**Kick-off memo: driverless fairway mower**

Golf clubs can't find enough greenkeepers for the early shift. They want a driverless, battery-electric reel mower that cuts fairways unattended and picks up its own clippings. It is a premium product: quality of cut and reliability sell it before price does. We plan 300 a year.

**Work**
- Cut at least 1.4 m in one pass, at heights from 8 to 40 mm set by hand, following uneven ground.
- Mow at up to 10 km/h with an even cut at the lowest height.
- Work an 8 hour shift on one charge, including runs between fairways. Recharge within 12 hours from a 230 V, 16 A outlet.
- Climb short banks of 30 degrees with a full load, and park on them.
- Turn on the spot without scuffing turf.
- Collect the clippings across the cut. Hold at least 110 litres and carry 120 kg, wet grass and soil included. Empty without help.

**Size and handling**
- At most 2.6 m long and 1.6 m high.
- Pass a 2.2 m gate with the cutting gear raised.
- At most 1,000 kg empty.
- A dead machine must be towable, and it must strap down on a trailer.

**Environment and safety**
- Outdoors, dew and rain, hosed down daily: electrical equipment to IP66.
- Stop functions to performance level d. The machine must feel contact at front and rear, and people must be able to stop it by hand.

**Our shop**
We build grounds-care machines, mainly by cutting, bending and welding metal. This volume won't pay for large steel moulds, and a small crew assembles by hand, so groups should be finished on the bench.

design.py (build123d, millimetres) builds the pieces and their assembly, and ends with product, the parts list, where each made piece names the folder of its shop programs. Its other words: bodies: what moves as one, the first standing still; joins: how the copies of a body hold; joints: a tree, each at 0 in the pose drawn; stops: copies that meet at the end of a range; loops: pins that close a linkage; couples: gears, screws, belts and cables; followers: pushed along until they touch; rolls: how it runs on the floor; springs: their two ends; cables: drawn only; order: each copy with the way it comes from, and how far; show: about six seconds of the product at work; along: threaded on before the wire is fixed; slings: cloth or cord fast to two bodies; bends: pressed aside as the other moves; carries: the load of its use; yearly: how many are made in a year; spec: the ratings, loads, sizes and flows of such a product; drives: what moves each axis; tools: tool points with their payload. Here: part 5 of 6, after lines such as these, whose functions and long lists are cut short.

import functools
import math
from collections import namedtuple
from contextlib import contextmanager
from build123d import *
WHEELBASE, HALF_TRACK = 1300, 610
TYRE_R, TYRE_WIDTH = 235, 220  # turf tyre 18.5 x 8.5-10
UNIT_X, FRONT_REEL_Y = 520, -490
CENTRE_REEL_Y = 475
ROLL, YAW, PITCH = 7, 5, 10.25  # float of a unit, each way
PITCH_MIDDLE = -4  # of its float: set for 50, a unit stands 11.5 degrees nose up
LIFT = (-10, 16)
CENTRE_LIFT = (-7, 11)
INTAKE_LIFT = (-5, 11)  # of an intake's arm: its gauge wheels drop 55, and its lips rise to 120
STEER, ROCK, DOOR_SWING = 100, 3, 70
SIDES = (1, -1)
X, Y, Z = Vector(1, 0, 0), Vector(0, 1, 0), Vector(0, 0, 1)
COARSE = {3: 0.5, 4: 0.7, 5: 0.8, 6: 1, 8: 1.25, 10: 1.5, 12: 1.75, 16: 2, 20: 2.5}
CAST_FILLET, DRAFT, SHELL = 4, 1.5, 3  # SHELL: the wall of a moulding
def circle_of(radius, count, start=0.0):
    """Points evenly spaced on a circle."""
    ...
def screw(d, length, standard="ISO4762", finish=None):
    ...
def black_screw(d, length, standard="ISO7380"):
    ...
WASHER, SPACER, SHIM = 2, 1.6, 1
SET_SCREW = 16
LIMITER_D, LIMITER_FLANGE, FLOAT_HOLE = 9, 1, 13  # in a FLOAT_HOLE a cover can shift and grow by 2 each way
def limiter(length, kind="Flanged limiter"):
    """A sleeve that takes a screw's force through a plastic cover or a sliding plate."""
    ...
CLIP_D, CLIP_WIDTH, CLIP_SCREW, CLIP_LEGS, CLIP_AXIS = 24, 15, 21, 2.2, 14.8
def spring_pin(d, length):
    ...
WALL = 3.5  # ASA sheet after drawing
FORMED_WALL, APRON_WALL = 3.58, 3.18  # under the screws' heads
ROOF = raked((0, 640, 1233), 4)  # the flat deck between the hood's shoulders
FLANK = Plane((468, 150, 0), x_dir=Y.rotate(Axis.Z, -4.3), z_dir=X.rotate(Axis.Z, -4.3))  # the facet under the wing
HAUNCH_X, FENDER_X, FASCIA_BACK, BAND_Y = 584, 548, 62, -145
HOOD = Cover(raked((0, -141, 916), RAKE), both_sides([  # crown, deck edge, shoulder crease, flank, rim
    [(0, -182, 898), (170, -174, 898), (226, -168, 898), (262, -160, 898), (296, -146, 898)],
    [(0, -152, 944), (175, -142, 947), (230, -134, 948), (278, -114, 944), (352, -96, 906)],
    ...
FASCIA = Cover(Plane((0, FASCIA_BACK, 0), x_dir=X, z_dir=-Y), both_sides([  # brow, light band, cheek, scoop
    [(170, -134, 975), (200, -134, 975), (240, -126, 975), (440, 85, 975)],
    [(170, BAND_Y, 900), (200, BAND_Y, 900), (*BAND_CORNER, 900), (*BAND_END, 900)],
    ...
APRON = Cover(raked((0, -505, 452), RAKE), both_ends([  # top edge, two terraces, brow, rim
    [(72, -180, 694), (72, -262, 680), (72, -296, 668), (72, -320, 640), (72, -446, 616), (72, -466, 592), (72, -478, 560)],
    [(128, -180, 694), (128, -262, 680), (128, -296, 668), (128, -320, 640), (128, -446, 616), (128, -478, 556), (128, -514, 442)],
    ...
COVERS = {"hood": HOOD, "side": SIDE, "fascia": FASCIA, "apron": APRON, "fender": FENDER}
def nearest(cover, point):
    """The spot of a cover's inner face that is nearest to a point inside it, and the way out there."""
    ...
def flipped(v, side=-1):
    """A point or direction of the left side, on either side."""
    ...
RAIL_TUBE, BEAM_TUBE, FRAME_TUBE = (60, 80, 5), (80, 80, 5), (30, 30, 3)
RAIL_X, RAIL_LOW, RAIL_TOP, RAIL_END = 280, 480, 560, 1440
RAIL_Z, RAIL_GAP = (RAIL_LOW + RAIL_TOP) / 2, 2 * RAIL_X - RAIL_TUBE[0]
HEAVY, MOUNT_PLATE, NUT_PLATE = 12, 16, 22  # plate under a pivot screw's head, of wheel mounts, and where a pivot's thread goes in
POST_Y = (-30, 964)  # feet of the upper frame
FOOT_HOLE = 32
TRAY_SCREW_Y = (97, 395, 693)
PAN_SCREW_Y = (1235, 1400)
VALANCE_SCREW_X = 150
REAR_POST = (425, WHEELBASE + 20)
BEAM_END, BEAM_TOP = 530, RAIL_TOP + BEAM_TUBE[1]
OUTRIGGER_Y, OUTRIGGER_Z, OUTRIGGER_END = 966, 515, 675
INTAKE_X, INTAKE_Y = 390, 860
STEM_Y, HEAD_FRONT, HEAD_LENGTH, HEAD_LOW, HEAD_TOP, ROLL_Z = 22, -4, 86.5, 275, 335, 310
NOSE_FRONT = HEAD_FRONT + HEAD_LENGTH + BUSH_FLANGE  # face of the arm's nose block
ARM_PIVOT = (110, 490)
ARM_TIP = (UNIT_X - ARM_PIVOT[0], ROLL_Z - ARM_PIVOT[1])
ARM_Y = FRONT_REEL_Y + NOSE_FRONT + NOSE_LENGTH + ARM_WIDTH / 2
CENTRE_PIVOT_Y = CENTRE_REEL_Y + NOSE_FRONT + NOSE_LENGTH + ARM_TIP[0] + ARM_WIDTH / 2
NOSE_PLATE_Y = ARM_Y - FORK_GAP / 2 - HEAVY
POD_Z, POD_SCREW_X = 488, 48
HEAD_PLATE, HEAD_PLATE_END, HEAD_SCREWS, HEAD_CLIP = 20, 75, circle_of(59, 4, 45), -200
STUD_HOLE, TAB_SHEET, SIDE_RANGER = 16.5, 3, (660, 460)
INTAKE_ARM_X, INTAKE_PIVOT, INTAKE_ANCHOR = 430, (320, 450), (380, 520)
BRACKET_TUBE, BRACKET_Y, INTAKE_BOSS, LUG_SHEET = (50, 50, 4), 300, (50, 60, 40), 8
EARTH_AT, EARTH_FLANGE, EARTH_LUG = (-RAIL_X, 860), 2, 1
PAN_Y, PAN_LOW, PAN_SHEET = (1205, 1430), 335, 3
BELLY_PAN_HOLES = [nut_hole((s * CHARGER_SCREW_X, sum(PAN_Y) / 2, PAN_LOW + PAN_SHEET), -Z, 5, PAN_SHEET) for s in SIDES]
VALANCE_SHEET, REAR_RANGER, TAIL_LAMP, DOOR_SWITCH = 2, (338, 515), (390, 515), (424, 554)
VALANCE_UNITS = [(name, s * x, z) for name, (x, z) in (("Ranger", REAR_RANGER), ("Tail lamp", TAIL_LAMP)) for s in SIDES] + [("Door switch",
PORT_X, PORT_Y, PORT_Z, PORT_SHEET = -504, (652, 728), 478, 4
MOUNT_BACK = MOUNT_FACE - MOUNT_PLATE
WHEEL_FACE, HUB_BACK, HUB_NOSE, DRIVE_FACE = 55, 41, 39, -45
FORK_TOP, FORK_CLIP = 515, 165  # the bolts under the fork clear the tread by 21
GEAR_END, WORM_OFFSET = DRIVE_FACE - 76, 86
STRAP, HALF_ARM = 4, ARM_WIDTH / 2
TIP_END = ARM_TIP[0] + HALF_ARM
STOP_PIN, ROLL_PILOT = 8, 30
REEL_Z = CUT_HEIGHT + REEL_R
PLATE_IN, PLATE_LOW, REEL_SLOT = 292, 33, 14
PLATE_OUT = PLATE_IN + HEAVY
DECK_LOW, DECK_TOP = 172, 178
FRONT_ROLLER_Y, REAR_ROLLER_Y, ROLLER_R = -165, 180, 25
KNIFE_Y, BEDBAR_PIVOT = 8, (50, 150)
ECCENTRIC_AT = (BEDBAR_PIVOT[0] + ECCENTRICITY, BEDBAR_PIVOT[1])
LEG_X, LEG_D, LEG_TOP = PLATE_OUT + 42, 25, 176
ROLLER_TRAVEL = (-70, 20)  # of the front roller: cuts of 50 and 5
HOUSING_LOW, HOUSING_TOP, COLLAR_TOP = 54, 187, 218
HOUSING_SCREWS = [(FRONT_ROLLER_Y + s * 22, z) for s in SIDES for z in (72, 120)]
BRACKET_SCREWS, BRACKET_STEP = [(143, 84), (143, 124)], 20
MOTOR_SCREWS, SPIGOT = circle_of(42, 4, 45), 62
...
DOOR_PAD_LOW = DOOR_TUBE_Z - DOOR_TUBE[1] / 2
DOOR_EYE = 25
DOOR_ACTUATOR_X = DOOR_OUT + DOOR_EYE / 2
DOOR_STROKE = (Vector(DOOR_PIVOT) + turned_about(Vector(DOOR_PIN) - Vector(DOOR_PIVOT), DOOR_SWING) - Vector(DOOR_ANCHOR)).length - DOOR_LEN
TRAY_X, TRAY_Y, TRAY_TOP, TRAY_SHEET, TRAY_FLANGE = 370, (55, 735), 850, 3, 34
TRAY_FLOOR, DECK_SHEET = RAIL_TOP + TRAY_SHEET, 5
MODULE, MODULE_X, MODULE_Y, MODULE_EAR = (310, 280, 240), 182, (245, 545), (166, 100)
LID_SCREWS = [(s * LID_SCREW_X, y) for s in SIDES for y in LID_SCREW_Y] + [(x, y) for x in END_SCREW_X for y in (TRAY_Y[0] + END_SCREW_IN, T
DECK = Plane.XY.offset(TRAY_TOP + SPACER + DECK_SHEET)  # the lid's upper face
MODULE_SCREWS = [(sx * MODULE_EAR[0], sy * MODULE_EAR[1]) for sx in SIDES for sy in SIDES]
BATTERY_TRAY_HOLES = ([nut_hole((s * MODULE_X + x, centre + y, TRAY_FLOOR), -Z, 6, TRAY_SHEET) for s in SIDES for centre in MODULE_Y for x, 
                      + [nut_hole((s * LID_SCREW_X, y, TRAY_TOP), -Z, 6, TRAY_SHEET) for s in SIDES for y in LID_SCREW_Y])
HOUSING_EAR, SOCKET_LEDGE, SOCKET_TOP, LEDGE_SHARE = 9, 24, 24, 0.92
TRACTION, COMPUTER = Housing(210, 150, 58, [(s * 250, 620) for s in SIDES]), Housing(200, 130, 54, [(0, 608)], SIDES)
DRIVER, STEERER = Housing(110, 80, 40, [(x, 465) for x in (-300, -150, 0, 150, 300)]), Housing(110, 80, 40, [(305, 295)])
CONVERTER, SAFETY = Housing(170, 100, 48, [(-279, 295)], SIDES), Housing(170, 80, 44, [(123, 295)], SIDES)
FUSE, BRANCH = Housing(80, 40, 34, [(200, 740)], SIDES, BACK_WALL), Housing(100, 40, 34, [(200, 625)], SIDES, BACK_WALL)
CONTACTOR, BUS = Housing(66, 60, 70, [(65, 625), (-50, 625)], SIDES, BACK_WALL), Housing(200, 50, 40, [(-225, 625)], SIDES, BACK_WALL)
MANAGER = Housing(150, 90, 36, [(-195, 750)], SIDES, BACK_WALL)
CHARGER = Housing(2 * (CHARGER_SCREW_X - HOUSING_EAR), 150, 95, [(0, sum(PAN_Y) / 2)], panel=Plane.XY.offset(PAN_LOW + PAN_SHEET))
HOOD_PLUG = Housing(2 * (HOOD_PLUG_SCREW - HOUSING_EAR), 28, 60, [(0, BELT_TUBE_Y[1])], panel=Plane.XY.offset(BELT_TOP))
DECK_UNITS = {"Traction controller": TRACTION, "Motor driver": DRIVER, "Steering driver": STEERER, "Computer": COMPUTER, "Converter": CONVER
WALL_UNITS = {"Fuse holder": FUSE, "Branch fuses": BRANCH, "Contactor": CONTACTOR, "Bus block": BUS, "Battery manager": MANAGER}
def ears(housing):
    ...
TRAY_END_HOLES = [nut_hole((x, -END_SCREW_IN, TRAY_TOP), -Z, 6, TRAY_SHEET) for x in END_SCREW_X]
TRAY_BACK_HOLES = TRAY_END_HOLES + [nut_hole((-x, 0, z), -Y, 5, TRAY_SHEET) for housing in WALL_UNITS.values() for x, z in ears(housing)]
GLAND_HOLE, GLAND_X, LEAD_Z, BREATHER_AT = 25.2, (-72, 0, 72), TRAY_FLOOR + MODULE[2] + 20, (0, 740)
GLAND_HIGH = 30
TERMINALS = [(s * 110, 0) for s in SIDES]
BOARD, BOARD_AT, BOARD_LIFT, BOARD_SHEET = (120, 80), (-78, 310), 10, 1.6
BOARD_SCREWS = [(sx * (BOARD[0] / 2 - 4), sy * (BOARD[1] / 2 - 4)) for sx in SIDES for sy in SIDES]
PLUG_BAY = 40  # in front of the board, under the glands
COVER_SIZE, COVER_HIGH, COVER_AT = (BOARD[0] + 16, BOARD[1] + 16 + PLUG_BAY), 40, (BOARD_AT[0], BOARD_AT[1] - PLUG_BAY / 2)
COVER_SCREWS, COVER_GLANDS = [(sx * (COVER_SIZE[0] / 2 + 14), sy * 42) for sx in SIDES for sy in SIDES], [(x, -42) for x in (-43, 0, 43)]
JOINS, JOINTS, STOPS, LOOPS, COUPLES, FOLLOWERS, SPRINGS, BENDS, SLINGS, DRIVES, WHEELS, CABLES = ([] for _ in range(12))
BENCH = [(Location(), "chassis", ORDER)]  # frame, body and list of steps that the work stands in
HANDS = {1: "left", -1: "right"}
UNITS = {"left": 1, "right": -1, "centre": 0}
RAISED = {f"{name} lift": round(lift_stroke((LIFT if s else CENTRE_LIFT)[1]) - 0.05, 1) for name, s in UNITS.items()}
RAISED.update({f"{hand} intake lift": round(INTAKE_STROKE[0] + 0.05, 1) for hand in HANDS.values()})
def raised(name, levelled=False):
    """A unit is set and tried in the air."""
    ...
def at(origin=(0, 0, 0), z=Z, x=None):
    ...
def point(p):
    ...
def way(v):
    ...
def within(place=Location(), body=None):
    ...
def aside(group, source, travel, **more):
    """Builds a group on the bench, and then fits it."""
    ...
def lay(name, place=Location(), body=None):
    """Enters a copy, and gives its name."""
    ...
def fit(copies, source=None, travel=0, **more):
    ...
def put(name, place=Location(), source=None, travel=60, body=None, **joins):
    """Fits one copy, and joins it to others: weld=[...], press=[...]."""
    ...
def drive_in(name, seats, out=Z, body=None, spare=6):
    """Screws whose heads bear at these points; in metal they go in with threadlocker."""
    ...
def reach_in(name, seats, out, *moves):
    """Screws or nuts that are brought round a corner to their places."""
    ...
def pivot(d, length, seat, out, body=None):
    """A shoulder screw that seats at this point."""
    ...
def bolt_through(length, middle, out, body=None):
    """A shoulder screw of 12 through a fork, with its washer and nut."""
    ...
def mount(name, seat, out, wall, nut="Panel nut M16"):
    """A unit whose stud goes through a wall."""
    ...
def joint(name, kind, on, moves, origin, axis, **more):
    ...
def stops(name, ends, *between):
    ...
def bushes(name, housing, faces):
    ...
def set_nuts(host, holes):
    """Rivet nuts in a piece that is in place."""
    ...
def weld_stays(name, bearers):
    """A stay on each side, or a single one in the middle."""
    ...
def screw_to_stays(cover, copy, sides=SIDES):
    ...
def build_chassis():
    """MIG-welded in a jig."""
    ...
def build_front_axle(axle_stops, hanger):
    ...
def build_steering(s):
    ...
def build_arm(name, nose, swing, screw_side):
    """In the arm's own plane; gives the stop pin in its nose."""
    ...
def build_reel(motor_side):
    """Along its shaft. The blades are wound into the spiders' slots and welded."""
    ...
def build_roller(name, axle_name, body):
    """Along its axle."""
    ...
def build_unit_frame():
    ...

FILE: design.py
def fit_reel(name, motor_side):
    reel = f"{name} reel"
    along = at((0, 0, REEL_Z), motor_side * X, -motor_side * Y)
    with aside(reel, -Z, 160), within(along, reel):
        shaft = build_reel(motor_side)
    for s in SIDES:
        with within(at((s * PLATE_OUT, 0, REEL_Z), s * X, s * Y)):
            with aside(f"{name} {HANDS[s]} bearing", Z, 70):
                housing = put("Reel housing")
                put("Reel seal", Pos(0, 0, -HEAVY), -Z, 20, press=[housing])
                seat = Pos(0, 0, REEL_FLOAT * (s != motor_side))
                inner, outer = fit([lay("Reel bearing inner ring", seat, reel), lay("Reel bearing outer ring", seat)], Z, 30)
            JOINS.append([inner, shaft, "press"])
            if s == motor_side:
                JOINS.append([outer, housing, "press"])
                turned_in = at((0, 0, HOUSING_FLANGE), -Z, -X)
                with within(at((0, 0, -PLATE_OUT), Z, -X)):
                    put("Reel key", Location(), X, 20, reel)
                _, stator, rotor = fit([lay("Reel motor case", turned_in), lay("Reel motor stator", turned_in), lay("Reel motor rotor", turned_in, reel)], Z, 50)
            else:
                put("Wave washer", Pos(0, 0, HOUSING_FLANGE + REEL_FLOAT), Z, 50)
                put("Counterweight", Pos(0, 0, HOUSING_FLANGE), Z, 50)
            grip = HOUSING_FLANGE + (REEL_MOTOR_FLANGE if s == motor_side else WEIGHT_SEAT)
            drive_in(black_screw(6, grip + 11, "ISO4762"), [(x, y, grip) for x, y in MOTOR_SCREWS], spare=90 if s == motor_side else 6)
    joint(reel, "hinge", BENCH[-1][1], reel, (0, 0, REEL_Z), X)
    DRIVES.append({"joint": reel, "by": [stator, rotor], "rated": 4.3, "peak": 10, "speed": 13200})


def fit_bedbar(name):
    unit, bedbar = BENCH[-1][1], f"{name} bedbar"
    with within(body=bedbar):
        with aside(bedbar, None, 0, path=[way(Y * 3), way(Vector(0, 60, -20)), way(-Z * 240)]):
            back = put("Bedbar", Pos(0, BEDBAR_FRONT, KNIFE_TOP))
            for s in SIDES:
                put("Bedbar ear", at((BEDBAR_END if s > 0 else -BEDBAR_END - EAR, 0, 0), X, Y), s * X, weld=[back])
            levers = [put("Bedbar lever", Pos(s * ADJUSTER_X, BEDBAR_BACK + LEVER[1] / 2, LEVER_LOW), Y, weld=[back]) for s in SIDES]
            put("Bedknife", Pos(0, 0, KNIFE_TOP - KNIFE_SHEET), -Z, 20)
            drive_in(screw(5, 16, "ISO10642"), [(x, KNIFE_SCREW_Y, KNIFE_TOP - KNIFE_SHEET) for x in KNIFE_SCREW_X], -Z)
        for s in SIDES:
            put("Eccentric", at((s * PLATE_OUT, *ECCENTRIC_AT), s * X, Y), s * X, 20, unit)
            drive_in("Set screw M6x16", [(s * (PLATE_IN + HEAVY / 2), ECCENTRIC_AT[0], ECCENTRIC_AT[1] + ECCENTRIC[1][0] + SET_SCREW)], Z, unit)
            pivot(12, 16, (s * (BEDBAR_END + EAR), *BEDBAR_PIVOT), s * X)
            reach_in("Jam nut M10", [(s * BEDBAR_END, *BEDBAR_PIVOT)], -s * X, -s * X * 30, Y * 220)
    # With a new reel the knife only backs off. As both wear it closes 4 degrees further, and the eccentrics turn as well
    joint(bedbar, "hinge", unit, bedbar, (0, *BEDBAR_PIVOT), X, range=[0, 0.5])
    for s, lever in zip(SIDES, levers):
        setter = f"{name} knife screw {HANDS[s]}"
        with within(at((s * ADJUSTER_X, 0, ADJUSTER_Z), Y, Z)):
            spring = put("Knife spring", Pos(0, 0, ADJUSTER_BLOCK_END), X, 50)
            spindle = put("Adjuster screw", Location(), Z, 130, setter)
            put("Adjuster knob", Location(), -Z, 50, setter)
            put("Knob pin", at((0, 0, ADJUSTER_PIN_Y), X), X, 60, setter, press=[spindle])
            joint(setter, "screw", unit, setter, (0, 0, 0), -Z, pitch=1, range=[0, 180], **({"after": {f"{name} knife screw left": 180}} if s < 0 else {}))
            SPRINGS.append({"copy": spring, "from": [unit, point((0, 0, ADJUSTER_BLOCK_END))], "to": [bedbar, point((0, 0, BEDBAR_BACK))]})
        if s > 0:
            FOLLOWERS.append({"joint": bedbar, "between": [lever, spindle], "toward": -1})


def fit_rollers(name):
    unit, legs, height = BENCH[-1][1], f"{name} legs", f"{name} height"
    for s in SIDES:
        put("Roller bracket", at((PLATE_OUT if s > 0 else -PLATE_OUT - ROLLER_BRACKET, 0, 0), X, Y), s * X, 20)
        drive_in(screw(8, 20), [(s * (PLATE_OUT + ROLLER_BRACKET), y, z) for y, z in BRACKET_SCREWS], s * X)
    with aside(f"{name} rear roller", -Z, 80), within(at((0, REAR_ROLLER_Y, ROLLER_R), X, Y)):
        build_roller("Rear roller", "Rear roller axle", f"{name} rear roller")
    adjusters = {s: at((s * LEG_X, FRONT_ROLLER_Y, 0), Z, s * X) for s in SIDES}
    housings, sliders = {}, {}
    for s in SIDES:
        drive_in(screw(8, 20), [(s * (PLATE_OUT + ROLLER_BRACKET), REAR_ROLLER_Y, ROLLER_R)], s * X)
        housings[s] = put("Height housing", adjusters[s], s * X, 20)
        drive_in(screw(8, 25), [(s * PLATE_IN, y, z) for y, z in HOUSING_SCREWS], -s * X)
    with within(body=legs), aside(legs, -Z, 150):
        with within(at((0, FRONT_ROLLER_Y, ROLLER_R), X, Y)):
            build_roller("Front roller", "Front roller axle", f"{name} front roller")
        for s in SIDES:
            put("Axle shim", at((s * FRONT_AXLE_END, FRONT_ROLLER_Y, ROLLER_R), s * X), s * X, 20)
            sliders[s] = put("Height leg", adjusters[s], s * X, 20)
            drive_in(screw(8, 16), [(s * (LEG_X + LEG_D / 2 - LEG_SPOT_FACE), FRONT_ROLLER_Y, ROLLER_R)], s * X)
    joint(height, "slide", unit, legs, (0, FRONT_ROLLER_Y, ROLLER_R), Z, range=list(ROLLER_TRAVEL), after=raised(name, True))
    for s in SIDES:
        knob = f"{name} knob {HANDS[s]}"
        with within(adjusters[s]):
            guide = put(spring_pin(6, 20), at((LEG_D / 2 - 3, 0, GUIDE_PIN_Z), X), X, 30, press=[housings[s]])
            spindle = put("Height screw", Location(), Z, 110, knob)
            put("Height collar", Location(), Z, 70)
            drive_in(black_screw(5, 30, "ISO4762"), [(x, y, COLLAR_TOP - 11) for x, y in COLLAR_SCREWS])
            washer = put("Knob washer", Pos(0, 0, COLLAR_TOP + 0.05), Z, 40)
            grip = put("Height knob", Location(), Z, 40, knob)
            put("Knob pin", at((0, 0, KNOB_PIN_Z), X), X, 50, knob, press=[spindle])
            joint(knob, "hinge", unit, knob, (0, 0, KNOB_LOW), -Z, holds_by=[washer, grip], after=raised(name, True))
        if s > 0:
            stops(height, ROLLER_TRAVEL, sliders[s], guide)
            COUPLES.append({"follows": height, "drive": knob, "ratio": COARSE[12] / 360, "between": [sliders[s], spindle]})
        else:  # nothing couples the two knobs: the hand turns them alike
            COUPLES.append({"follows": knob, "drive": height, "ratio": 360 / COARSE[12], "between": [spindle, sliders[s]]})


def build_unit(name, motor_side, roll_pin):
    """Over the ground under the reel's axis."""
    head, block, unit = (f"{name} {link}" for link in ("head", "block", "unit"))
    with within(body=unit), aside(unit, -Y, 40):
        build_unit_frame()
        fit_reel(name, motor_side)
        fit_bedbar(name)
        fit_rollers(name)
        with aside(f"{name} float bracket", Z, 20):
            base = put("Float base", Pos(0, 0, DECK_TOP))
            bracket, _ = (put("Float ear", at((x, 0, 0), X, Y), Z, 20, weld=[base]) for x in (EAR_IN, -EAR_OUT))
        drive_in(screw(10, 25), [(0, y, EAR_FOOT) for y in BRACKET_BOLT_Y])
        with within(body=block), aside(f"{name} float head", Z, 70):
            swivel = put("Float block")
            bushes("Pitch bush", swivel, [((s * BLOCK_WIDTH / 2, PITCH_Y, PITCH_Z), s * X) for s in SIDES])
            bushes("Pivot bush", swivel, [((0, STEM_Y, BLOCK_TOP), Z), ((0, STEM_Y, STEM_SEAT), -Z)])
            yaw_pin = put("Yaw pin", Pos(0, STEM_Y + YAW_STOP, BLOCK_TOP - YAW_PIN_SEAT), Z, 40, press=[swivel])
            with within(body=head):
                with aside(head, Z, 40):
                    roller = put("Head block")
                    stem = put("Stem boss", Pos(0, 0, HEAD_LOW - NUT_PLATE), -Z, 20, weld=[roller])
                    bushes("Pivot bush", roller, [((0, HEAD_FRONT, ROLL_Z), -Y), ((0, HEAD_FRONT + HEAD_LENGTH, ROLL_Z), Y)])
                pivot(20, STEM_LENGTH, (0, STEM_Y, HEAD_LOW), -Z)
                for s in SIDES:
                    _, pad = fit([lay(part, at((s * STEM_WIDTH / 2, *BUFFER_AT), s * X)) for part in ("Yaw buffer", "Yaw buffer pad")], s * X, 40)
                    BENDS.append([pad, yaw_pin])
        bolt_through(60, (0, PITCH_Y, PITCH_Z), X)
        pitch_pin = put(spring_pin(STOP_PIN, 60), at((-30, PITCH_Y, PITCH_Z + PITCH_STOP), X), X, 60, block, press=[swivel])
        for s in SIDES:
            put("Unit plug", Pos(s * PLUG_X, 45, DECK_TOP), Z, 20)
        drive_in(screw(6, 10), [(s * PLUG_X, 45, DECK_TOP + 4) for s in SIDES])
    pivot(20, 120, (0, NOSE_FRONT + ROLL_PILOT, ROLL_Z), -Y, f"{name} arm")
    put("Carrier", Location(), Z, 90, head)
    drive_in(black_screw(8, 16), [(x, y, CARRIER_TOP) for x, y in CARRIER_SCREWS], Z, head, 260)
    for axis_name, on, moves, origin, axis, swing, between in (("roll", f"{name} arm", head, (0, 0, ROLL_Z), Y, ROLL, (roller, roll_pin)), ("yaw", head, block, (0, STEM_Y, BLOCK_TOP), Z, YAW, (stem, yaw_pin)),
                                                                ("pitch", block, unit, (0, PITCH_Y, PITCH_Z), X, PITCH, (bracket, pitch_pin))):
        ends = [PITCH_MIDDLE * (axis_name == "pitch") + s * swing for s in (-1, 1)]
        joint(f"{name} {axis_name}", "hinge", on, moves, origin, axis, range=ends, holds_by="load", after=raised(name, axis_name == "pitch"))
        stops(f"{name} {axis_name}", ends, *between)


def build_cutters():
    with within(at((0, CENTRE_PIVOT_Y, ARM_PIVOT[1]), -X, -Y)):
        pin = build_arm("centre", at((TIP_END, ARM_TIP[1], 0), X, -Z), CENTRE_LIFT, -1)
    with within(Pos(0, CENTRE_REEL_Y, 0)):
        build_unit("centre", 1, pin)
    for s in SIDES:
        with within(at((s * ARM_PIVOT[0], ARM_Y, ARM_PIVOT[1]), -s * Y, s * X)):
            pin = build_arm(HANDS[s], at((*ARM_TIP, s * HALF_ARM), s * Z, s * X), LIFT, s)
        with within(Pos(s * UNIT_X, FRONT_REEL_Y, 0)):
            build_unit(HANDS[s], -s, pin)


def screw_down(name, housing, length=10):
    with within(housing.panel.location):
        fit([lay(name, Pos(*centre)) for centre in housing.places], Z, 20)
        drive_in(screw(5, length), [(*ear, 4) for ear in ears(housing)])

def build_battery():
    with aside("tray", Z, 40):
        tray = put("Battery tray")
        front = put("Tray end", Location((0, TRAY_Y[0], 0), (0, 0, 180)), -Y, 40, weld=[tray])
        back = put("Tray back", Pos(0, TRAY_Y[1], 0), Y, 40, weld=[tray])
        for host, holes in ((tray, BATTERY_TRAY_HOLES), (front, TRAY_END_HOLES), (back, TRAY_BACK_HOLES)):
            set_nuts(host, holes)
        for x in GLAND_X:
            mount("Gland", (x, TRAY_Y[1], LEAD_Z), Y, TRAY_SHEET, "Gland nut")
        mount("Breather", (BREATHER_AT[0], TRAY_Y[1], BREATHER_AT[1]), Y, TRAY_SHEET)
        for name, housing in WALL_UNITS.items():
            screw_down(name, housing, 16)
    drive_in(screw(8, 25), [(s * RAIL_X, y, TRAY_FLOOR) for s in SIDES for y in TRAY_SCREW_Y])
    centres = [(s * MODULE_X, y) for s in SIDES for y in MODULE_Y]
    modules = fit([lay("Battery module", Pos(x, y, TRAY_FLOOR)) for x, y in centres], Z, TRAY_TOP - RAIL_TOP + 10)
    drive_in(screw(6, 20), [(x + dx, y + dy, TRAY_FLOOR + 4) for x, y in centres for dx, dy in MODULE_SCREWS])
    for (x, y), module in zip(centres, modules):
        for dx, dy in TERMINALS:
            outer, rear = x * dx > 0, y == MODULE_Y[1]
            lead = (-Y if rear else Y) if outer else Y if rear else X * math.copysign(1, dx)
            put("Terminal boot", at((x + dx, y + dy, TRAY_FLOOR + MODULE[2]), Z, lead), Z, 60, press=[module])
    put("Lid seal", Pos(0, 0, TRAY_TOP), Z, 20, glue=[tray])
    fit([lay("Washer M6", Pos(*screw_at, TRAY_TOP)) for screw_at in LID_SCREWS], Z, 20)
    with aside("electronics", Z, 40):
        deck = put("Electronics deck", Pos(0, 0, TRAY_TOP + SPACER))
        for name, housing in DECK_UNITS.items():
            screw_down(name, housing)
        with within(DECK.location * Pos(*BOARD_AT)):
            drive_in("Standoff", BOARD_SCREWS)
            put("Controller board", Pos(0, 0, BOARD_LIFT), Z, 20)
            drive_in(screw(3, 6), [(*post, BOARD_LIFT + BOARD_SHEET) for post in BOARD_SCREWS])
        with within(DECK.location * Pos(*COVER_AT)):
            put("Cover seal", Location(), Z, 40, glue=[deck])
            fit([lay("Washer M6", Pos(*screw_at)) for screw_at in COVER_SCREWS], Z, 20)
            with aside("board cover", Z, 50):
                put("Board cover", Pos(0, 0, SPACER))
                for gland in COVER_GLANDS:
                    mount("Gland", (*gland, SPACER + COVER_HIGH), Z, SHELL, "Gland nut")
            drive_in(screw(5, 12), [(*screw_at, SPACER + 4) for screw_at in COVER_SCREWS])
    drive_in(screw(6, 20), [DECK.from_local_coords(screw_at) for screw_at in LID_SCREWS])


def build_power():
    with aside("belly pan", -Z, 40):
        set_nuts(put("Belly pan"), BELLY_PAN_HOLES)
        screw_down("Charger", CHARGER, 16)
    drive_in(screw(8, 25), [(s * RAIL_X, y, RAIL_LOW - PAN_SHEET) for s in SIDES for y in PAN_SCREW_Y], -Z)
    with aside("valance", Y, 60):
        put("Valance", at((0, RAIL_END + VALANCE_SHEET, 0), -Y, X))
        for name, x, z in VALANCE_UNITS:
            mount(name, (x, RAIL_END + VALANCE_SHEET, z), Y, VALANCE_SHEET)
    drive_in(black_screw(8, 25), [(s * VALANCE_SCREW_X, RAIL_END + VALANCE_SHEET, RAIL_Z) for s in SIDES], Y)
    for s, name, y in zip(SIDES, ("Charge port", "Disconnect"), PORT_Y):
        mount(name, (PORT_X, y, PORT_Z), -X, PORT_SHEET, "Port nut")
        mount("Ranger", (s * SIDE_RANGER[0], OUTRIGGER_Y, SIDE_RANGER[1]), s * X, TAB_SHEET)
    put("Earth lug", Pos(*EARTH_AT, RAIL_TOP + EARTH_FLANGE), Z, 20)
    put("Lock nut M6", Pos(*EARTH_AT, RAIL_TOP + EARTH_FLANGE + EARTH_LUG), Z, 20)
    build_battery()


def side_frame(s, along, z, out=0.0):
    """A place on the side frame: x across it, z up."""
    return at(flipped(on_longeron(along, z, out), s), Z, flipped(FLANK.z_dir, s))


def build_upper_frame():
    """MIG-welded in a jig, and lowered over the battery."""
    feet = [(s * RAIL_X, y, RAIL_TOP, Y) for y in POST_Y for s in SIDES] + [(s * REAR_POST[0], REAR_POST[1], BEAM_TOP, X) for s in SIDES]
    with aside("upper frame", Z, 420):
        rear_belt = put("Rear belt tube", at((0, BELT_TUBE_Y[1], BELT_Z), X, Y))
        longerons = [put("Longeron", at(flipped(on_longeron(LONGERON_SPAN[0], BELT_Z, 0), s), flipped(FLANK.x_dir, s), Z), s * X, weld=[rear_belt]) for s in SIDES]
        front_belt = put("Front belt tube", at((0, BELT_TUBE_Y[0], BELT_Z), X, Y), Z, weld=longerons)
        ties = [put("Nose tie", at((s * TIE_X, TIE_FRONT, BELT_Z), Y, X), -Y, weld=[front_belt]) for s in SIDES]
        nose = put("Nose tube", at((-RAIL_X - HALF_TUBE, POST_Y[0], BELT_LOW - HALF_TUBE), X, Y), -Z, weld=ties)
        posts = [put("Front post", Pos(s * RAIL_X, POST_Y[0], POST_FOOT), -Z, weld=[nose]) for s in SIDES]
        guard_bearer = put("Guard bearer", at((HALF_TUBE - RAIL_X, POST_Y[0], GUARD_TUBE_Z), X, Y), -Y, weld=posts)
        backing = put("Edge backing", at((-EDGE_BACKING[2] / 2, BEARER_BACK - EDGE_BACKING[0] / 2, BEARER_TOP + EDGE_BACKING[1] / 2), X, Y), Z, 20, weld=[guard_bearer])
        posts += [put("Middle post", Pos(s * RAIL_X, POST_Y[1], POST_FOOT), -Z, weld=[rear_belt]) for s in SIDES]
        rear_ties = [put("Rear tie", at((s * REAR_POST[0], POST_Y[1] + HALF_TUBE, BELT_Z), Y, X), Y, weld=[rear_belt]) for s in SIDES]
        posts += [put("Rear post", at((s * REAR_POST[0], REAR_POST[1], REAR_POST_FOOT), Z, s * X), Y, weld=[tie]) for s, tie in zip(SIDES, rear_ties)]
        for (x, y, z, along), post in zip(feet, posts):
            put("Foot plate", at((x, y, z), Z, along), -Z, 20, weld=[post])
        bow = put("Bow", at((-BOW_END, REAR_POST[1], BOW_Z), X, Y), Z, weld=posts[4:])
        put("Anchor post", Pos(DOOR_OUT - ANCHOR_BAR / 2, DOOR_ANCHOR[0], DOOR_ANCHOR[1] - ANCHOR_BAR / 2), -Z, 20, weld=rear_ties[:1])
        put("Mast stud", Pos(MAST_X, REAR_POST[1], MAST_FOOT), Z, 20, weld=[bow])
        roof_posts = [put("Roof post", Pos(s * ROOF_POST_X, POST_Y[1], BELT_TOP), Z, weld=[rear_belt]) for s in SIDES]
        roof = put("Roof tube", at((-ROOF_POST_X - HALF_TUBE, POST_Y[1], ROOF_TUBE_Z), X, Y), Z, weld=roof_posts)
        hood_posts, sill_posts = [], []
        for s, longeron, post in zip(SIDES, longerons, posts[4:]):
            put("Hinge arm", at((s * (BOW_END - HINGE_ARM[0] / 2), HINGE_ARM_START, DOOR_PIVOT[1]), Y, s * X), Y, weld=[post])
            put("Blower shelf", at((s * INTAKE_X, INTAKE_Y, BELT_TOP if s > 0 else SHELF_TOP), s * Z, s * X), Z, 20, weld=[longeron, rear_belt])
            drops = [put("Short post", side_frame(s, along, BELT_LOW - SHORT_POST), -Z, weld=[longeron]) for along in DROP_POSTS]
            hood_posts.append(put("Short post", side_frame(s, HOOD_POST, BELT_Z, -FRAME_TUBE[0]), -s * X, weld=[longeron]))
            sill_posts.append(drops[1])
            for (along, z), bearer in zip(WING_SCREWS, (longeron, drops[0])):
                put("Wing stay", at(flipped(on_longeron(along, z), s), flipped(FLANK.z_dir, s)), s * X, 20, weld=[bearer])
        for name, bearers in (("Hood nose stay", ties), ("Hood flank stay", hood_posts), ("Roof stay", [roof] * 2), ("Sill stay", sill_posts), ("Haunch stay", posts[4:]),
                              ("Cheek stay", posts[:2]), ("Brow stay", [nose] * 2)):
            weld_stays(name, bearers)
        for hosts, holes in (([guard_bearer], GUARD_BEARER_HOLES), (posts[4:], REAR_POST_HOLES), (roof_posts, ROOF_POST_HOLES), ([rear_belt], REAR_BELT_HOLES)):
            for host in hosts:
                set_nuts(host, holes)
    for x, y, z, along in feet:
        drive_in(screw(8, 25), [Vector(x, y, z + FOOT_SHEET) + along * (k * FOOT_HOLE) for k in SIDES])
    screw_down("Hood plug", HOOD_PLUG, 16)
    return put("Bumper edge", at((0, EDGE_FOOT, BEARER_TOP + EDGE_BACKING[1] / 2), -Y, X), -Y, 30, glue=[backing])


def fit_gauge_wheel(name, face, out):
    """On this face of its plate."""
    seat = Vector(face, *GAUGE_AT)
    wheel = put("Gauge wheel", at(seat + out * 0.5, out), out, 20, name)
    pivot(12, 25, seat, out)
    put("Lock nut M10", at(seat - out * GAUGE_SHEET, -out), -out, 20)
    joint(name, "hinge", BENCH[-1][1], name, seat, X)
    WHEELS.append([name, wheel])


def build_foot(s):
    """About its neck; gives the front wall and the neck."""
    top = put("Intake top")
    walls = [put("Intake wall", Rot(0, 0, turn), -Z, 140, weld=[top]) for turn in (0, 180)]
    neck = put("Intake neck", Pos(0, 0, FOOT_TOP), Z, 20, weld=[top])
    put("Gauge plate", at((FOOT_END if s > 0 else -FOOT_END - GAUGE_SHEET, 0, 0), X, Y), s * X, 20, weld=[top])
    put("Gauge lug", at((-s * INNER_GAUGE_X - GAUGE_SHEET * (s > 0), 0, 0), X, Y), Y, 20, weld=walls[:1])
    return walls[1], neck


def build_intake(s):
    """It rides on its two gauge wheels, gives way backward and upward, and is lifted with the reels; the hose folds."""
    name, about_neck = f"{HANDS[s]} intake", Pos(s * INTAKE_X, INTAKE_Y, 0)
    case, rod = (f"{name} {link}" for link in ("actuator", "rod"))
    hinge, anchor, pin = (X * s * INTAKE_ARM_X + p for p in (INTAKE_ARM.origin, Vector(0, *INTAKE_ANCHOR), intake_pin()))
    with within(about_neck):
        blower = fit_blower(s)
        with aside(f"{HANDS[s]} hose", -Z, 720):
            hose = put("Hose")
            cuffs = []
            for z, out, body in ((HOSE_ENDS[1] - HOSE_CUFF / 2, Z, None), (HOSE_ENDS[0] + HOSE_CUFF / 2, -Z, name)):
                cuffs.append(put("Hose cuff", Pos(0, 0, z), out, 20, body, glue=[hose]))
                put("Hose clamp", Pos(0, 0, z), out, HOSE_CUFF, body, clamp=cuffs[-1:])
    with within(body=name), aside(name, None, 0, path=[way(-Z * 110), way(X * s * 900)]):
        with within(about_neck):
            wall, neck = build_foot(s)
        pad = put("Intake pad", at((hinge.X, INTAKE_Y - FOOT_PLAN[0][1], 0), -Y, X), -Y, 20, weld=[wall])
        with within(Pos(hinge.X, 0, 0) * INTAKE_ARM.location):
            arm = put("Intake arm", Location(), -Z, 20, weld=[pad])
            boss = put("Intake boss", Pos(0, 0, -INTAKE_BOSS[2] / 2), -Z, 20, weld=[arm])
            for k in SIDES:
                put("Intake ear", at((0, k * INTAKE_TUBE[1] / 2, INTAKE_PIN[1]), k * Y, k * Z), k * Y, 20, weld=[arm])
            bushes("Pitch bush", boss, [((0, k * INTAKE_BOSS[1] / 2, 0), k * Y) for k in SIDES])
        with within(about_neck):
            for turn in (0, 180):
                with within(Rot(0, 0, turn)):
                    put("Intake skirt", Location(), -Z, 60)
                    for spot, out in skirt_seats(SKIRT_GRIP):
                        drive_in(black_screw(5, 16), [spot], out)
                        put("Lock nut M5", at(spot - out * SKIRT_GRIP, -out), -out, 12)
            fit_gauge_wheel(f"{HANDS[s]} gauge wheel", s * FOOT_END, -s * X)
            fit_gauge_wheel(f"{HANDS[s]} inner gauge wheel", -s * INNER_GAUGE_X, s * X)
        along = at(anchor, INTAKE_THRUST, X.cross(INTAKE_THRUST))
        actuator = fit([lay("Intake actuator case", along, case), lay("Intake actuator rod", along, rod)], INTAKE_ARM.x_dir, 60)
        bolt_through(50, pin, s * X)
    for middle in (hinge, anchor):
        bolt_through(80, middle, s * X)
    JOINS.extend([cuff, spigot, "press"] for cuff, spigot in zip(cuffs, (blower, neck)))
    SLINGS.append([hose, "chassis", name])
    joint(name, "hinge", "chassis", name, hinge, X, range=list(INTAKE_LIFT))
    joint(case, "hinge", "chassis", case, anchor, X)
    joint(f"{name} lift", "slide", case, rod, pin, INTAKE_THRUST.normalized(), range=[RAISED[f"{name} lift"], round(INTAKE_STROKE[1] - 0.05, 1)])
    LOOPS.append({"between": [name, rod], "at": point(pin), "axis": way(X)})
    DRIVES.append({"joint": f"{name} lift", "by": actuator, "rated": 2000, "peak": 2400, "speed": 7, "brake": True})


def fit_blower(s):
    fan = f"{HANDS[s]} fan"
    blower = fit([lay(f"{HANDS[s].title()} blower case", Pos(0, 0, SHELF_TOP)), lay("Impeller", Pos(0, 0, SHELF_TOP), fan)], Z, 90)
    drive_in(screw(6, 10), [(s * x, y, SHELF_TOP + 4) for x, y in BLOWER_SCREWS])
    joint(fan, "hinge", "chassis", fan, (0, 0, SHELF_TOP), -s * Z)
    DRIVES.append({"joint": fan, "by": blower, "rated": 1.6, "peak": 3, "speed": 27000})
    return blower[0]


def build_hopper():
    with aside("hopper", Y, 520):
        roof = put("Hopper roof")
        set_nuts(roof, HOPPER_ROOF_HOLES)
        put("Hopper screen", Pos(0, 0, CEILING - SCREEN_SHEET), -Z, 240)
        drive_in(screw(5, 16, "ISO7380"), [(x, y, CEILING - SCREEN_SHEET) for x, y in SCREEN_SCREWS], -Z)
        troughs = [put("Inlet trough", Pos(s * TROUGH_X, HOPPER_FRONT + HOPPER_SHEET, 0), -Z, 140, weld=[roof]) for s in SIDES]
        floor = put("Hopper floor", FLOOR.location, FLOOR.y_dir, 180, weld=[roof, *troughs])
        put("Floor beam", FLOOR.location * at((0.5 - HOPPER_IN, FLOOR_BEAM_AT, -HALF_TUBE), X, Y), -Z, 20, weld=[floor])
        for s in SIDES:
            put("Hopper side", at((HOPPER_IN if s > 0 else -HOPPER_X, 0, 0), X, Y), s * X, 20, weld=[roof, floor])
        put("Level sensor", at((0, HOPPER_FRONT, LEVEL_SENSOR_Z), -Y), -Y, 30)
        reach_in("Panel nut M16", [(0, HOPPER_FRONT + HOPPER_SHEET, LEVEL_SENSOR_Z)], Y, Vector(0, 520, -250))
    for z in HOPPER_FRONT_SCREW_Z:
        reach_in(screw(6, 20, "ISO7380"), [(s * ROOF_POST_X, HOPPER_FRONT + HOPPER_SHEET, z) for s in SIDES], Y, Vector(0, 520, 850 - z))
    for s in SIDES:
        for z in HOPPER_SIDE_SCREW_Z:
            put("Hopper shim", at((s * HOPPER_X, REAR_POST[1], z), s * X), Y, 170)
            reach_in(screw(6, 25, "ISO7380"), [(s * HOPPER_IN, REAR_POST[1], z)], -s * X, Vector(0, 200, 850 - z))
    with within(body="door"), aside("door", Y, 60):
        door = put("Door")
        tube = put("Door tube", at((-DOOR_OUT, DOOR_FACE + DOOR_TUBE[0] / 2, DOOR_TUBE_Z), X, Y), Y, 20, weld=[door])
        for s in SIDES:
            put("Door pad", Pos(s * (DOOR_IN - DOOR_PAD[0] / 2), DOOR_PIN[0], DOOR_PAD_LOW), -Y, 40, weld=[door])
        put("Door target", at((DOOR_SWITCH[0], DOOR_FACE - HOPPER_SHEET, DOOR_SWITCH[1]), -Y), -Y, 40, glue=[door])
        put("Tail edge", at((0, DOOR_FACE + DOOR_TUBE[0], DOOR_TUBE_Z), Y, X), Y, 20, glue=[tube])
    for s in SIDES:
        pivot(8, 10, (s * BOW_END, *DOOR_PIVOT), s * X)
    thrust = Vector(0, *DOOR_PIN) - Vector(0, *DOOR_ANCHOR)
    along = at((DOOR_ACTUATOR_X, *DOOR_ANCHOR), thrust, X.cross(thrust))
    actuator = fit([lay("Door actuator case", along, "door actuator"), lay("Door actuator rod", along, "door rod")], X, 40)
    pivot(12, DOOR_EYE, (DOOR_OUT, *DOOR_ANCHOR), X)
    pivot(12, DOOR_EYE, (DOOR_OUT, *DOOR_PIN), X, "door")
    joint("door", "hinge", "chassis", "door", (0, *DOOR_PIVOT), X, range=[0, DOOR_SWING])
    joint("door actuator", "hinge", "chassis", "door actuator", (DOOR_ACTUATOR_X, *DOOR_ANCHOR), X)
    joint("dump", "slide", "door actuator", "door rod", (DOOR_ACTUATOR_X, *DOOR_PIN), thrust.normalized(), range=[0, round(DOOR_STROKE, 2)])
    LOOPS.append({"between": ["door", "door rod"], "at": [DOOR_ACTUATOR_X, *DOOR_PIN], "axis": [1, 0, 0]})
    DRIVES.append({"joint": "dump", "by": actuator, "rated": 1000, "peak": 1200, "speed": 16, "brake": True})


def on_side(cover, s):
    """The place of a left cover, or of its mirrored twin."""
    base = COVERS[cover].base
    return at(flipped(base.origin, s), s * X, s * Y)


def build_fascia():
    with aside("fascia", -Y, 260):
        fascia = put("Fascia", FASCIA.base.location)
        lens = put("Lens", Location(), Y, 40, glue=[fascia])
        put("Light bar", at((0, BAND_Y + LAMP_DEPTH, SPOT_Z), Y, X), Y, 20, glue=[lens])
        for s in SIDES:
            with aside(f"{HANDS[s]} headlamp", Y, 40):
                reflector = put(f"{HANDS[s].title()} reflector")
                for name, x, z in LAMPS:
                    put(name, at((s * x, spot_seat(x), z), -Y), -Y, 30, snap=[reflector])
            JOINS.append([reflector, lens, "glue"])
        put("Depth camera", at((0, BAND_Y + WALL, 0), -Y, X), Y, 20)
        drive_in(black_screw(3, 10), [(s * DEPTH_CAMERA_EAR[0], BAND_Y + WALL - FORMED_WALL, DEPTH_CAMERA_EAR[1]) for s in SIDES], -Y)
        pod = put("Eye pod", EYE_PLANE.location, -Y, 40, glue=[fascia])
        put("Camera", at((0, EYE_FRONT - 2, EYE_Z), -Y), -Y, 20, glue=[pod])
    screw_to_stays("fascia", fascia)


def build_hood():
    mast = put("Mast", Pos(MAST_X, REAR_POST[1], MAST_TOP + BEACON_SEAT - MAST_LENGTH), Z, 70)
    put("Pole socket", Pos(MAST_X, REAR_POST[1], MAST_TOP + BEACON_SEAT), Z, 30)
    with aside("hood", Z, 380):
        hood = put("Hood", HOOD.base.location)
        put("Badge pad", BADGE_PLANE.location, Z, 20, glue=[hood])
        with within(ROOF.location):
            put("Roof insert", Location(), Z, 20)
            for name, (x, y) in (("Antenna", ANTENNA_AT), ("Antenna", (-ANTENNA_AT[0], ANTENNA_AT[1])), ("Rain sensor", RAIN_AT)):
                put(name, Pos(x, y, INSERT_SHEET), Z, 30)
                put("Panel nut M16", at((x, y, -WALL), -Z), -Z, 20)
        with aside("lidar", ROOF.z_dir, 20):
            put("Lidar pedestal", INSERT_TOP.location)
            put("Lidar", Pos(0, LIDAR_Y, PEDESTAL_TOP), Z, 20)
            drive_in(screw(4, 10), [(x, LIDAR_Y + y, PEDESTAL_TOP - PEDESTAL_ROOF) for x, y in LIDAR_SCREWS], -Z)
        drive_in(screw(3.5, 16, "TAPPING"), [INSERT_TOP.from_local_coords((x, y, -INSERT_SHEET - WALL)) for x, y in PEDESTAL_SCREWS], -ROOF.z_dir)
        for name, spot, out in tail_controls():
            put(name, at(spot + out * (WALL + 0.03), out), out, 60)
            put("Ring nut", at(spot - out * 0.2, -out), -out, 50)
        spot, out = nearest("hood", LOOM_CLIP_NEAR)
        with within(at(spot - out * 0.2, -out, -X)):
            drive_in(screw(6, 16, "ISO7380"), [(0, 0, -WALL - 0.25)], -Z)
            put("Cable clip", Pos(-CLIP_SCREW, 0, 0), Z, 20)
            put("Lock nut M6", Pos(0, 0, CLIP_LEGS), Z, 20)
    screw_to_stays("hood", hood)
    base, dome = fit([lay(name, Pos(MAST_X, REAR_POST[1], MAST_TOP)) for name in ("Beacon base", "Beacon dome")], Z, 30)
    JOINS.extend([[base, dome, "glue"], [base, mast, "press"]])


def build_guard(edge):
    with aside("guard", -Y, 800):  # TIG-welded
        with within(body="bumper"):
            striker = put("Guard plate", Pos(0, 0, BEARER_TOP), -Z, 20, weld=[put("Guard tube")])
        for s in SIDES:
            rearward = flipped(FLANK.from_local_coords(WING_WAY) - FLANK.origin, s)
            with aside(f"{HANDS[s]} wing", rearward, 30):
                wing = put(f"{HANDS[s].title()} wing", at(flipped(FLANK.origin, s), flipped(FLANK.z_dir, s), s * flipped(FLANK.x_dir, s)))
                put("Wing collar", at(flipped(FLANK.from_local_coords((*WING_TIP, WING_SHEET / 2)), s), -rearward), -rearward, 20, weld=[wing])
    for s in SIDES:
        drive_in(screw(6, 30, "ISO7380"), [flipped(FLANK.from_local_coords((*seat, WING_SHEET - 6)), s) for seat in WING_SCREWS], flipped(FLANK.z_dir, s))
    grip = GUARD_PLATE_SHEET + 0.3
    for name, z in ((limiter(grip, "Wide limiter"), BEARER_TOP), (screw(6, 25), BEARER_TOP + grip + LIMITER_FLANGE)):
        reach_in(name, [(s * GUARD_SCREW_X, POST_Y[0], z) for s in SIDES], Z, Y * 50, Z * 300)
    joint("bumper", "slide", "chassis", "bumper", (0, POST_Y[0], BEARER_TOP), Y, range=[0, BUMPER_TRAVEL], holds_by="load")
    stops("bumper", [0, BUMPER_TRAVEL], striker, f"{limiter(grip, 'Wide limiter')}-1")
    BENDS.append([edge, striker])


def build_covers(bumper_edge):
    with within(at((0, NOSE_PLATE_Y, POD_Z), -Y, X)):
        with aside("nose pod", Z, 30):
            put("Nose pod", Location(), Z, 20, weld=[put("Nose pod floor")])
        drive_in(screw(8, 16), [(s * POD_SCREW_X, 0, POD_FLOOR) for s in SIDES])
        with aside("nose cap", Z, 40):
            cap = put("Nose cap", Pos(0, 0, NOSE_POD_LENGTH))
            put("Radar", at((0, 0, NOSE_POD_LENGTH), -Z, X), -Z, 20, glue=[cap])
        drive_in(black_screw(4.2, 16, "TAPPING"), [(x, y, NOSE_POD_LENGTH + NOSE_CAP_SHEET) for x, y in NOSE_POD_SCREWS])
    screw_to_stays("apron", put("Apron", APRON.base.location, -Y, 700))
    build_fascia()
    for s in SIDES:
        hand = HANDS[s].title()
        with aside(f"{HANDS[s]} side", s * X, 200):
            panel = put(f"{hand} side panel", on_side("side", s))
            for seat in WING_SCREWS:
                put(limiter(WALL, "Limiter"), at(flipped(FLANK.from_local_coords((*seat, -WALL)), s), flipped(FLANK.z_dir, s)), flipped(FLANK.z_dir, s), 12, press=[panel])
            pod = put(f"{hand} camera pod", at((s * HAUNCH_X, 0, 0), s * X, s * Y), s * X, 20)
            drive_in(screw(4.2, 13, "TAPPING"), [(s * (HAUNCH_X - WALL), *seat) for seat in POD_SCREWS], -s * X)
            put("Camera", at((s * (HAUNCH_X + SIDE_EYE_OUT + CAMERA_LENGTH - CAMERA_SEAT), *SIDE_EYE), s * X), s * X, 20, glue=[pod])
            put("Stop button", at((s * (HAUNCH_X + 0.03), *SIDE_STOP), s * X), s * X, 60)
            put("Ring nut", at((s * (HAUNCH_X - WALL - 0.2), *SIDE_STOP), -s * X), -s * X, 50)
        screw_to_stays("side", panel, [s])
        fender = put(f"{hand} fender", on_side("fender", s), s * X, 220)
        screw_to_stays("fender", fender, [s])
        spot, out = crank_seat(s)
        put("Crank plug", at(flipped(spot + out * WALL, s), flipped(out, s)), flipped(out, s), 20, snap=[fender])
    build_guard(bumper_edge)
    build_hood()


def build_mower():
    build_front_axle(*build_chassis())
    for s in SIDES:
        build_steering(s)
    build_cutters()
    build_power()
    bumper_edge = build_upper_frame()
    build_hopper()
    for s in SIDES:
        build_intake(s)
    build_covers(bumper_edge)
    lay_cables()


# ================================================================ harness
# 51.2 V, 300 A in 70 mm2: four modules in series > fuse > disconnect > branch fuses > two contactors in series > bus block; the drives share a limit of 250 A.
#   On the contactors' battery side the branch fuses take the charger (58 V, 52 A; fuse 63 A, 10 mm2) and the manager (16 A; fuse 20 A, 2.5 mm2).
#   The manager reads the cells of all four modules, precharges the bus when the safety controller lets it, and feeds the converter.
#   The bus block feeds two traction controllers (25 mm2; each two wheel motors of 45 A, 135 A for 10 s, in 10 mm2, with Hall sensors, encoder and brake),
#   five drivers (6 mm2; three reels of 25 A, 58 A peak, in 6 mm2, and two fans of 19 A in 2.5 mm2) and the steering driver (two gears of 9 A in 2.5 mm2).
# 24 V, 36 A: the converter's fused outputs > computer (2.7 A), controller board (2.3 A), safety controller (5.5 A with the four brakes and both coils)
#   and six actuators with their own bridges (3 x 5 A, 2 x 2 A and 3 A). The board switches lamps, turn signals and beacon, and reads the level switch and the stop's state.
# Stop: both contacts of each stop button and of the charge port, the bumper edge, the tail edge, the tilt sensor and the radio stop go to the safety controller.
#   At once it raises the stop input of every drive and cuts the actuators' enable: the reels are braked in 0.3 s, the wheels in 0.8 s.
#   After 1 s it opens safe torque off, the brakes' 24 V and both contactors, whose mirror contacts it reads back. Only the reset button starts it again.
#   The door switch stops the fans in the same way, so they stand before the door is 30 open.
# 12 V, 3 A and 5 V: computer > lidar, antennas, cameras, radar, rangers, rain sensor and joystick. CAN runs in the supply cable of every controller, driver and actuator.
# 230 V, 16 A in 2.5 mm2: charge port > charger; the port's earth goes to a stud of its own on the chassis.
TRUNK_Z, TRUNK_FRONT, TRUNK_REAR, LOOM_Z = 985, 20, 880, 596
MAIN, FEED, HEAVY_LEAD, POWER, LIGHT_LEAD, SUPPLY, SIGNAL = 16, 20, 16, 13, 10, 7, 4.5  # outside: 70, 2 x 25, 3 x 10, 3 x 6, 3 x 2.5 and 2 x 1.5 mm2
PLUG_ROOM, PLUG_HIGH = 12, 58  # a plug is so much wider than its cable
SOCKETS = {}


def cable(d, *points, finish="black rubber"):
    """Through these points; one that moves is given with its body."""
    stations = [(p[0], Vector(p[1])) if isinstance(p[0] if isinstance(p, tuple) else p, str) else ("chassis", Vector(p)) for p in points]
    spots = [spot for _, spot in stations]
    legs = [(b - a).normalized() for a, b in zip(spots, spots[1:])]
    headings = [(a + b).normalized() for a, b in zip(legs[:1] + legs, legs + legs[-1:])]
    CABLES.append({"d": d, "finish": finish, "through": [[body, point(spot), way(heading)] for (body, spot), heading in zip(stations, headings)]})


def socket(housing, d, index=0, ledge=None):
    """The next free socket of a unit, and the rise from it."""
    (x, y), room = housing.places[index], LEDGE_SHARE * housing.length
    ledge = ledge or min(housing.ledges, key=lambda side: SOCKETS.get((x, y, side), 0))
    taken = SOCKETS[x, y, ledge] = SOCKETS.get((x, y, ledge), 0) + d + PLUG_ROOM
    assert taken <= room
    spot = x + taken - (d + PLUG_ROOM + room) / 2, y + ledge * (housing.width + SOCKET_LEDGE) / 2
    return [housing.panel.from_local_coords((*spot, SOCKET_TOP + rise)) for rise in (0, PLUG_HIGH)]


def board_lead():
    """From the board's plugs up through the next gland."""
    taken = SOCKETS["board"] = SOCKETS.get("board", -1) + 1
    (x, y), (dx, dy) = COVER_GLANDS[taken % 3], circle_of(4.5, 4)[taken // 3]
    top = SPACER + COVER_HIGH + GLAND_HIGH
    spots = [(x + dx, PLUG_BAY / 2 - BOARD[1] / 2, 16), (x + dx, y + dy + 6, 20), (x + dx, y + dy, 32), (x + dx, y + dy, top + 10)]
    return [DECK.from_local_coords((COVER_AT[0] + x, COVER_AT[1] + y, z)) for x, y, z in spots]


def climb(start):
    """From a socket on the back wall up to the deck."""
    return start + [Vector(0.8 * start[-1].X, TRUNK_REAR - 20, (start[-1].Z + TRUNK_Z) / 2), Vector(0.7 * start[-1].X, TRAY_Y[1] + 60, TRUNK_Z - 20)]

def link(d, start, end, **more):
    """Between two units, over the deck."""
    middle = (start[-1] + end[-1]) / 2
    cable(d, *start, (middle.X, middle.Y, TRUNK_Z + len(CABLES) % 4 * 10), *end[::-1], **more)


def bridge(d, start, end, **more):
    """Between two units on the back wall."""
    middle = (start[-1] + end[-1]) / 2
    cable(d, *start, middle + Y * 50, *end[::-1], **more)


def trunk(start, y, x, down=False):
    """From a socket over the deck to its front or rear, and down beside the battery."""
    spread, ahead = len(CABLES) % 5 * 9 - 18, math.copysign(60, y - TRAY_Y[0])
    first = start[-1]
    over = [(first.X + (x - first.X) / 4, first.Y + ahead, TRUNK_Z), (x + spread, y - ahead, TRUNK_Z + spread / 3)]
    return start + over + ([(x + spread, y, TRUNK_Z - 70), (x + spread, y, LOOM_Z + 60)] if down else [])


def lay_battery_cables():
    red, wall = {"finish": "#d2601a rubber"}, TRAY_Y[1]
    inner, outer = MODULE_X - TERMINALS[0][0], MODULE_X + TERMINALS[0][0]
    cable(MAIN, (12 - inner, MODULE_Y[0], LEAD_Z), (inner - 12, MODULE_Y[0], LEAD_Z), **red)
    for s, unit in zip(SIDES, (BUS, FUSE)):
        cable(MAIN, (s * outer, MODULE_Y[0] + 12, LEAD_Z), (s * outer, MODULE_Y[1] - 12, LEAD_Z), **red)
        bridge(MAIN, [Vector(s * inner, y, LEAD_Z) for y in (MODULE_Y[1] + 12, wall - 20, wall + SOCKET_TOP + PLUG_HIGH)], socket(unit, MAIN, ledge=1), **red)
        for y in MODULE_Y:
            cable(SIGNAL, (s * 40, y + 50, TRAY_FLOOR + MODULE[2]), (s * 34, y + 58, LEAD_Z - 6), (s * 20, y + 85, LEAD_Z), (s * 10, y + 105, LEAD_Z), (s * 2, wall - 40, LEAD_Z))
    bridge(LIGHT_LEAD, [Vector(0, y, LEAD_Z) for y in (wall - 40, wall, wall + SOCKET_TOP + PLUG_HIGH)], socket(MANAGER, LIGHT_LEAD, ledge=1))
    port_back = PORT_X + 44
    for s, unit in zip(SIDES, (FUSE, BRANCH)):
        start = socket(unit, MAIN, ledge=-1)
        cable(MAIN, *start, (-205 + s * 12, TRUNK_REAR, start[-1].Z - 60), (-205 + s * 12, 850, 470), (-260, 770 + s * 10, 440), (-370, PORT_Y[1] + s * 9, 462), (port_back, PORT_Y[1] + s * 9, PORT_Z), **red)
    bridge(MAIN, socket(BRANCH, MAIN, ledge=1), socket(CONTACTOR, MAIN, 0, 1), **red)
    bridge(MAIN, socket(CONTACTOR, MAIN, 0, -1), socket(CONTACTOR, MAIN, 1, -1), **red)
    bridge(MAIN, socket(CONTACTOR, MAIN, 1, 1), socket(BUS, MAIN, ledge=1), **red)
    bridge(LIGHT_LEAD, socket(BRANCH, LIGHT_LEAD, ledge=1), socket(MANAGER, LIGHT_LEAD, ledge=-1))
    bridge(POWER, socket(BRANCH, POWER, ledge=1), socket(BUS, POWER, ledge=1))  # the minus of charger and manager
    bridge(SIGNAL, socket(MANAGER, SIGNAL, ledge=-1), socket(BUS, SIGNAL, ledge=1))
    cable(HEAVY_LEAD, *socket(BRANCH, HEAVY_LEAD, ledge=-1), (-180, 920, 540), (-140, 1100, 462), *socket(CHARGER, HEAVY_LEAD)[::-1], **red)
    from_port = [(port_back, PORT_Y[0], PORT_Z), (-380, PORT_Y[0] + 4, 462), (-270, 690, 440)]
    cable(LIGHT_LEAD, *from_port, (-160, 800, 450), (-110, 1000, 462), (-105, 1140, 460), *socket(CHARGER, LIGHT_LEAD)[::-1])
    cable(3.5, *[Vector(p) + Y * 9 for p in from_port], (-232, 740, 490), (-236, 790, 580), (EARTH_AT[0], EARTH_AT[1] - 45, 572), (EARTH_AT[0], EARTH_AT[1] - 18, RAIL_TOP + EARTH_FLANGE + 2.6), finish="#9cb321 rubber")
    cable(SIGNAL, *trunk(socket(SAFETY, SIGNAL), TRUNK_REAR, -120, True), (-150, 830, 500), *[Vector(p) - Y * 9 for p in from_port[::-1]])
    for housing, d in ((TRACTION, FEED), (DRIVER, POWER), (STEERER, LIGHT_LEAD)):
        for index in range(len(housing.places)):
            link(d, climb(socket(BUS, d, ledge=1 if housing is TRACTION else -1)), socket(housing, d, index))
    # stop input and safe torque off, looped from driver to driver: for the wheels, with the brakes' supply, the steering, the reels and the fans
    for housing, d, loop in ((TRACTION, SUPPLY, (0,)), (TRACTION, SUPPLY, (1,)), (STEERER, SIGNAL, (0,)), (DRIVER, SIGNAL, (3, 2, 1)), (DRIVER, SIGNAL, (4, 0))):
        link(d, socket(SAFETY, d), socket(housing, d, loop[0]))
        for here, there in zip(loop, loop[1:]):
            link(d, socket(housing, d, here), socket(housing, d, there))
    for start, end, d in ((MANAGER, CONVERTER, LIGHT_LEAD), (MANAGER, COMPUTER, SIGNAL), (MANAGER, SAFETY, SIGNAL)):
        link(d, climb(socket(start, d, ledge=1)), socket(end, d))
    for index in range(len(CONTACTOR.places)):
        link(SIGNAL, climb(socket(CONTACTOR, SIGNAL, index, 1)), socket(SAFETY, SIGNAL))
    for start, end, d in ((CONVERTER, COMPUTER, SUPPLY), (CONVERTER, SAFETY, SUPPLY), (SAFETY, CONVERTER, SIGNAL)):
        link(d, socket(start, d), socket(end, d))
    for start, d in ((CONVERTER, SUPPLY), (COMPUTER, SIGNAL), (SAFETY, SIGNAL)):
        link(d, socket(start, d), board_lead())


def lay_wheel_cables(s):
    """Motor, brake and encoder of the front and the rear wheel, and the steering gear."""
    controller, steering = SIDES.index(s), f"{HANDS[s]} steering"
    head_x, head_z = HALF_TRACK + HEAD_CLIP, RAIL_TOP - HEAD_PLATE - CLIP_AXIS
    fork_x, fork_z = HALF_TRACK + MOUNT_BACK - CLIP_AXIS, TYRE_R + FORK_CLIP
    for d, along, radius, beside in ((HEAVY_LEAD, -160, 70, 3), (SIGNAL, -220, 64, -7.5), (SIGNAL, -241, 43, -9)):
        x = s * (HALF_TRACK + along)
        # between the two clips hangs a loop of 480; at full lock the way round tyre and fork is 370
        fixed = [(340, 1160, 585), (head_x - 8, 1215, head_z + 6), (head_x, WHEELBASE - 20, head_z), (head_x, WHEELBASE + 30, head_z), (385, 1390, 490), (340, 1370, 435), (325, 1320, 400)]
        turning = [(360, WHEELBASE - 10, 400), (400, WHEELBASE, 450), (440, WHEELBASE, 462), (fork_x, WHEELBASE, fork_z + 20), (fork_x, WHEELBASE, fork_z - 15)]
        cable(d, *trunk(socket(TRACTION, d, controller), TRUNK_FRONT, s * 180, True), (s * 195, 30, 560), (s * 205, 66, 500), (s * 220, 90, 420),
              ("front axle", (x - s * 60, 135, 290)), ("front axle", (x, 115, TYRE_R)), ("front axle", (x, radius, TYRE_R)))
        cable(d, *trunk(socket(TRACTION, d, controller), TRUNK_REAR, s * 190, True), (s * 205, 960, LOOM_Z), (s * 225, 1060, LOOM_Z), *[flipped(Vector(p) + X * beside, s) for p in fixed],
              *[(steering, flipped(Vector(p) + X * beside, s)) for p in turning], (steering, (x, WHEELBASE, TYRE_R + 105)), (steering, (x, WHEELBASE, TYRE_R + radius)))
    motor = Vector(s * (HALF_TRACK - 170), WHEELBASE - s * WORM_OFFSET, FORK_TOP + WHEEL_FACE - (DRIVE_FACE + GEAR_END) / 2 - 38)
    under_beam = [(-215, 1195, 585), (-225, 1250, 535), (-225, 1335, 535), (-240, 1362, 578)] if s < 0 else [(220, 1170, 600)]
    cable(LIGHT_LEAD, *trunk(socket(STEERER, LIGHT_LEAD), TRUNK_REAR, s * 150, True), (s * 160, 1060, LOOM_Z + 10), *under_beam, (s * 350, motor.Y - 14, 578), motor - Vector(s * 12, 0, 28), motor)


def lay_unit_cables(name, driver):
    s = UNITS[name]
    arm, unit, motor_side = f"{name} arm", f"{name} unit", -s or 1
    centre = Vector(s * UNIT_X, FRONT_REEL_Y if s else CENTRE_REEL_Y, 0)
    if s:
        source, along_arm = (TRUNK_FRONT, s * 90), [(s * 110, -40, LOOM_Z), (s * 150, -200, LOOM_Z), (s * 200, -275, 585), (arm, (s * 300, ARM_Y, 530)), (arm, (s * 372, ARM_Y, 510))]
        to_actuator = [(s * 100, -40, LOOM_Z), (s * 110, -150, 570), (s * 110, -200, 370), (f"{name} actuator", (s * 110, ARM_Y + 10, 335)), (f"{name} actuator", (s * 110, ARM_Y, 366))]
    else:
        source, along_arm = (TRUNK_REAR, 60), [(40, 860, 570), (arm, (0, 790, 515)), (arm, (0, 700, 430))]
        to_actuator = [(80, 900, 560), (90, 980, 380), ("centre actuator", (20, 1030, 325)), ("centre actuator", (0, 1040, 361))]
    cable(SUPPLY, *trunk(socket(CONVERTER, SUPPLY), *source, True), *to_actuator)
    plug_z, gland_x = DECK_TOP + 28, motor_side * (PLATE_OUT + HOUSING_FLANGE + REEL_MOTOR_LENGTH - 22)
    for side, d in ((motor_side, POWER), (-motor_side, SIGNAL)):
        loop = [(side * 45 * (not s) + s * 10, 150 if s else 185, 400), (side * PLUG_X, 120, 340), (side * PLUG_X, 105, 240), (side * PLUG_X, 65, plug_z), (side * PLUG_X, 29, plug_z)]
        cable(d, *trunk(socket(DRIVER, d, driver), *source, True), *along_arm, (arm, centre + loop[0]), *[(unit, centre + p) for p in loop[1:]])
        lead = [(side * PLUG_X, -45, plug_z), (side * (PLUG_X - 4) + motor_side * 14, -82, plug_z - 4), (motor_side * 140, -104, plug_z - 12), (motor_side * 290, -84, plug_z - 4),
                (gland_x - motor_side * 20, -30, plug_z), (gland_x, 0, REEL_Z + 69)]
        cable(d, *[(unit, centre + p) for p in lead])
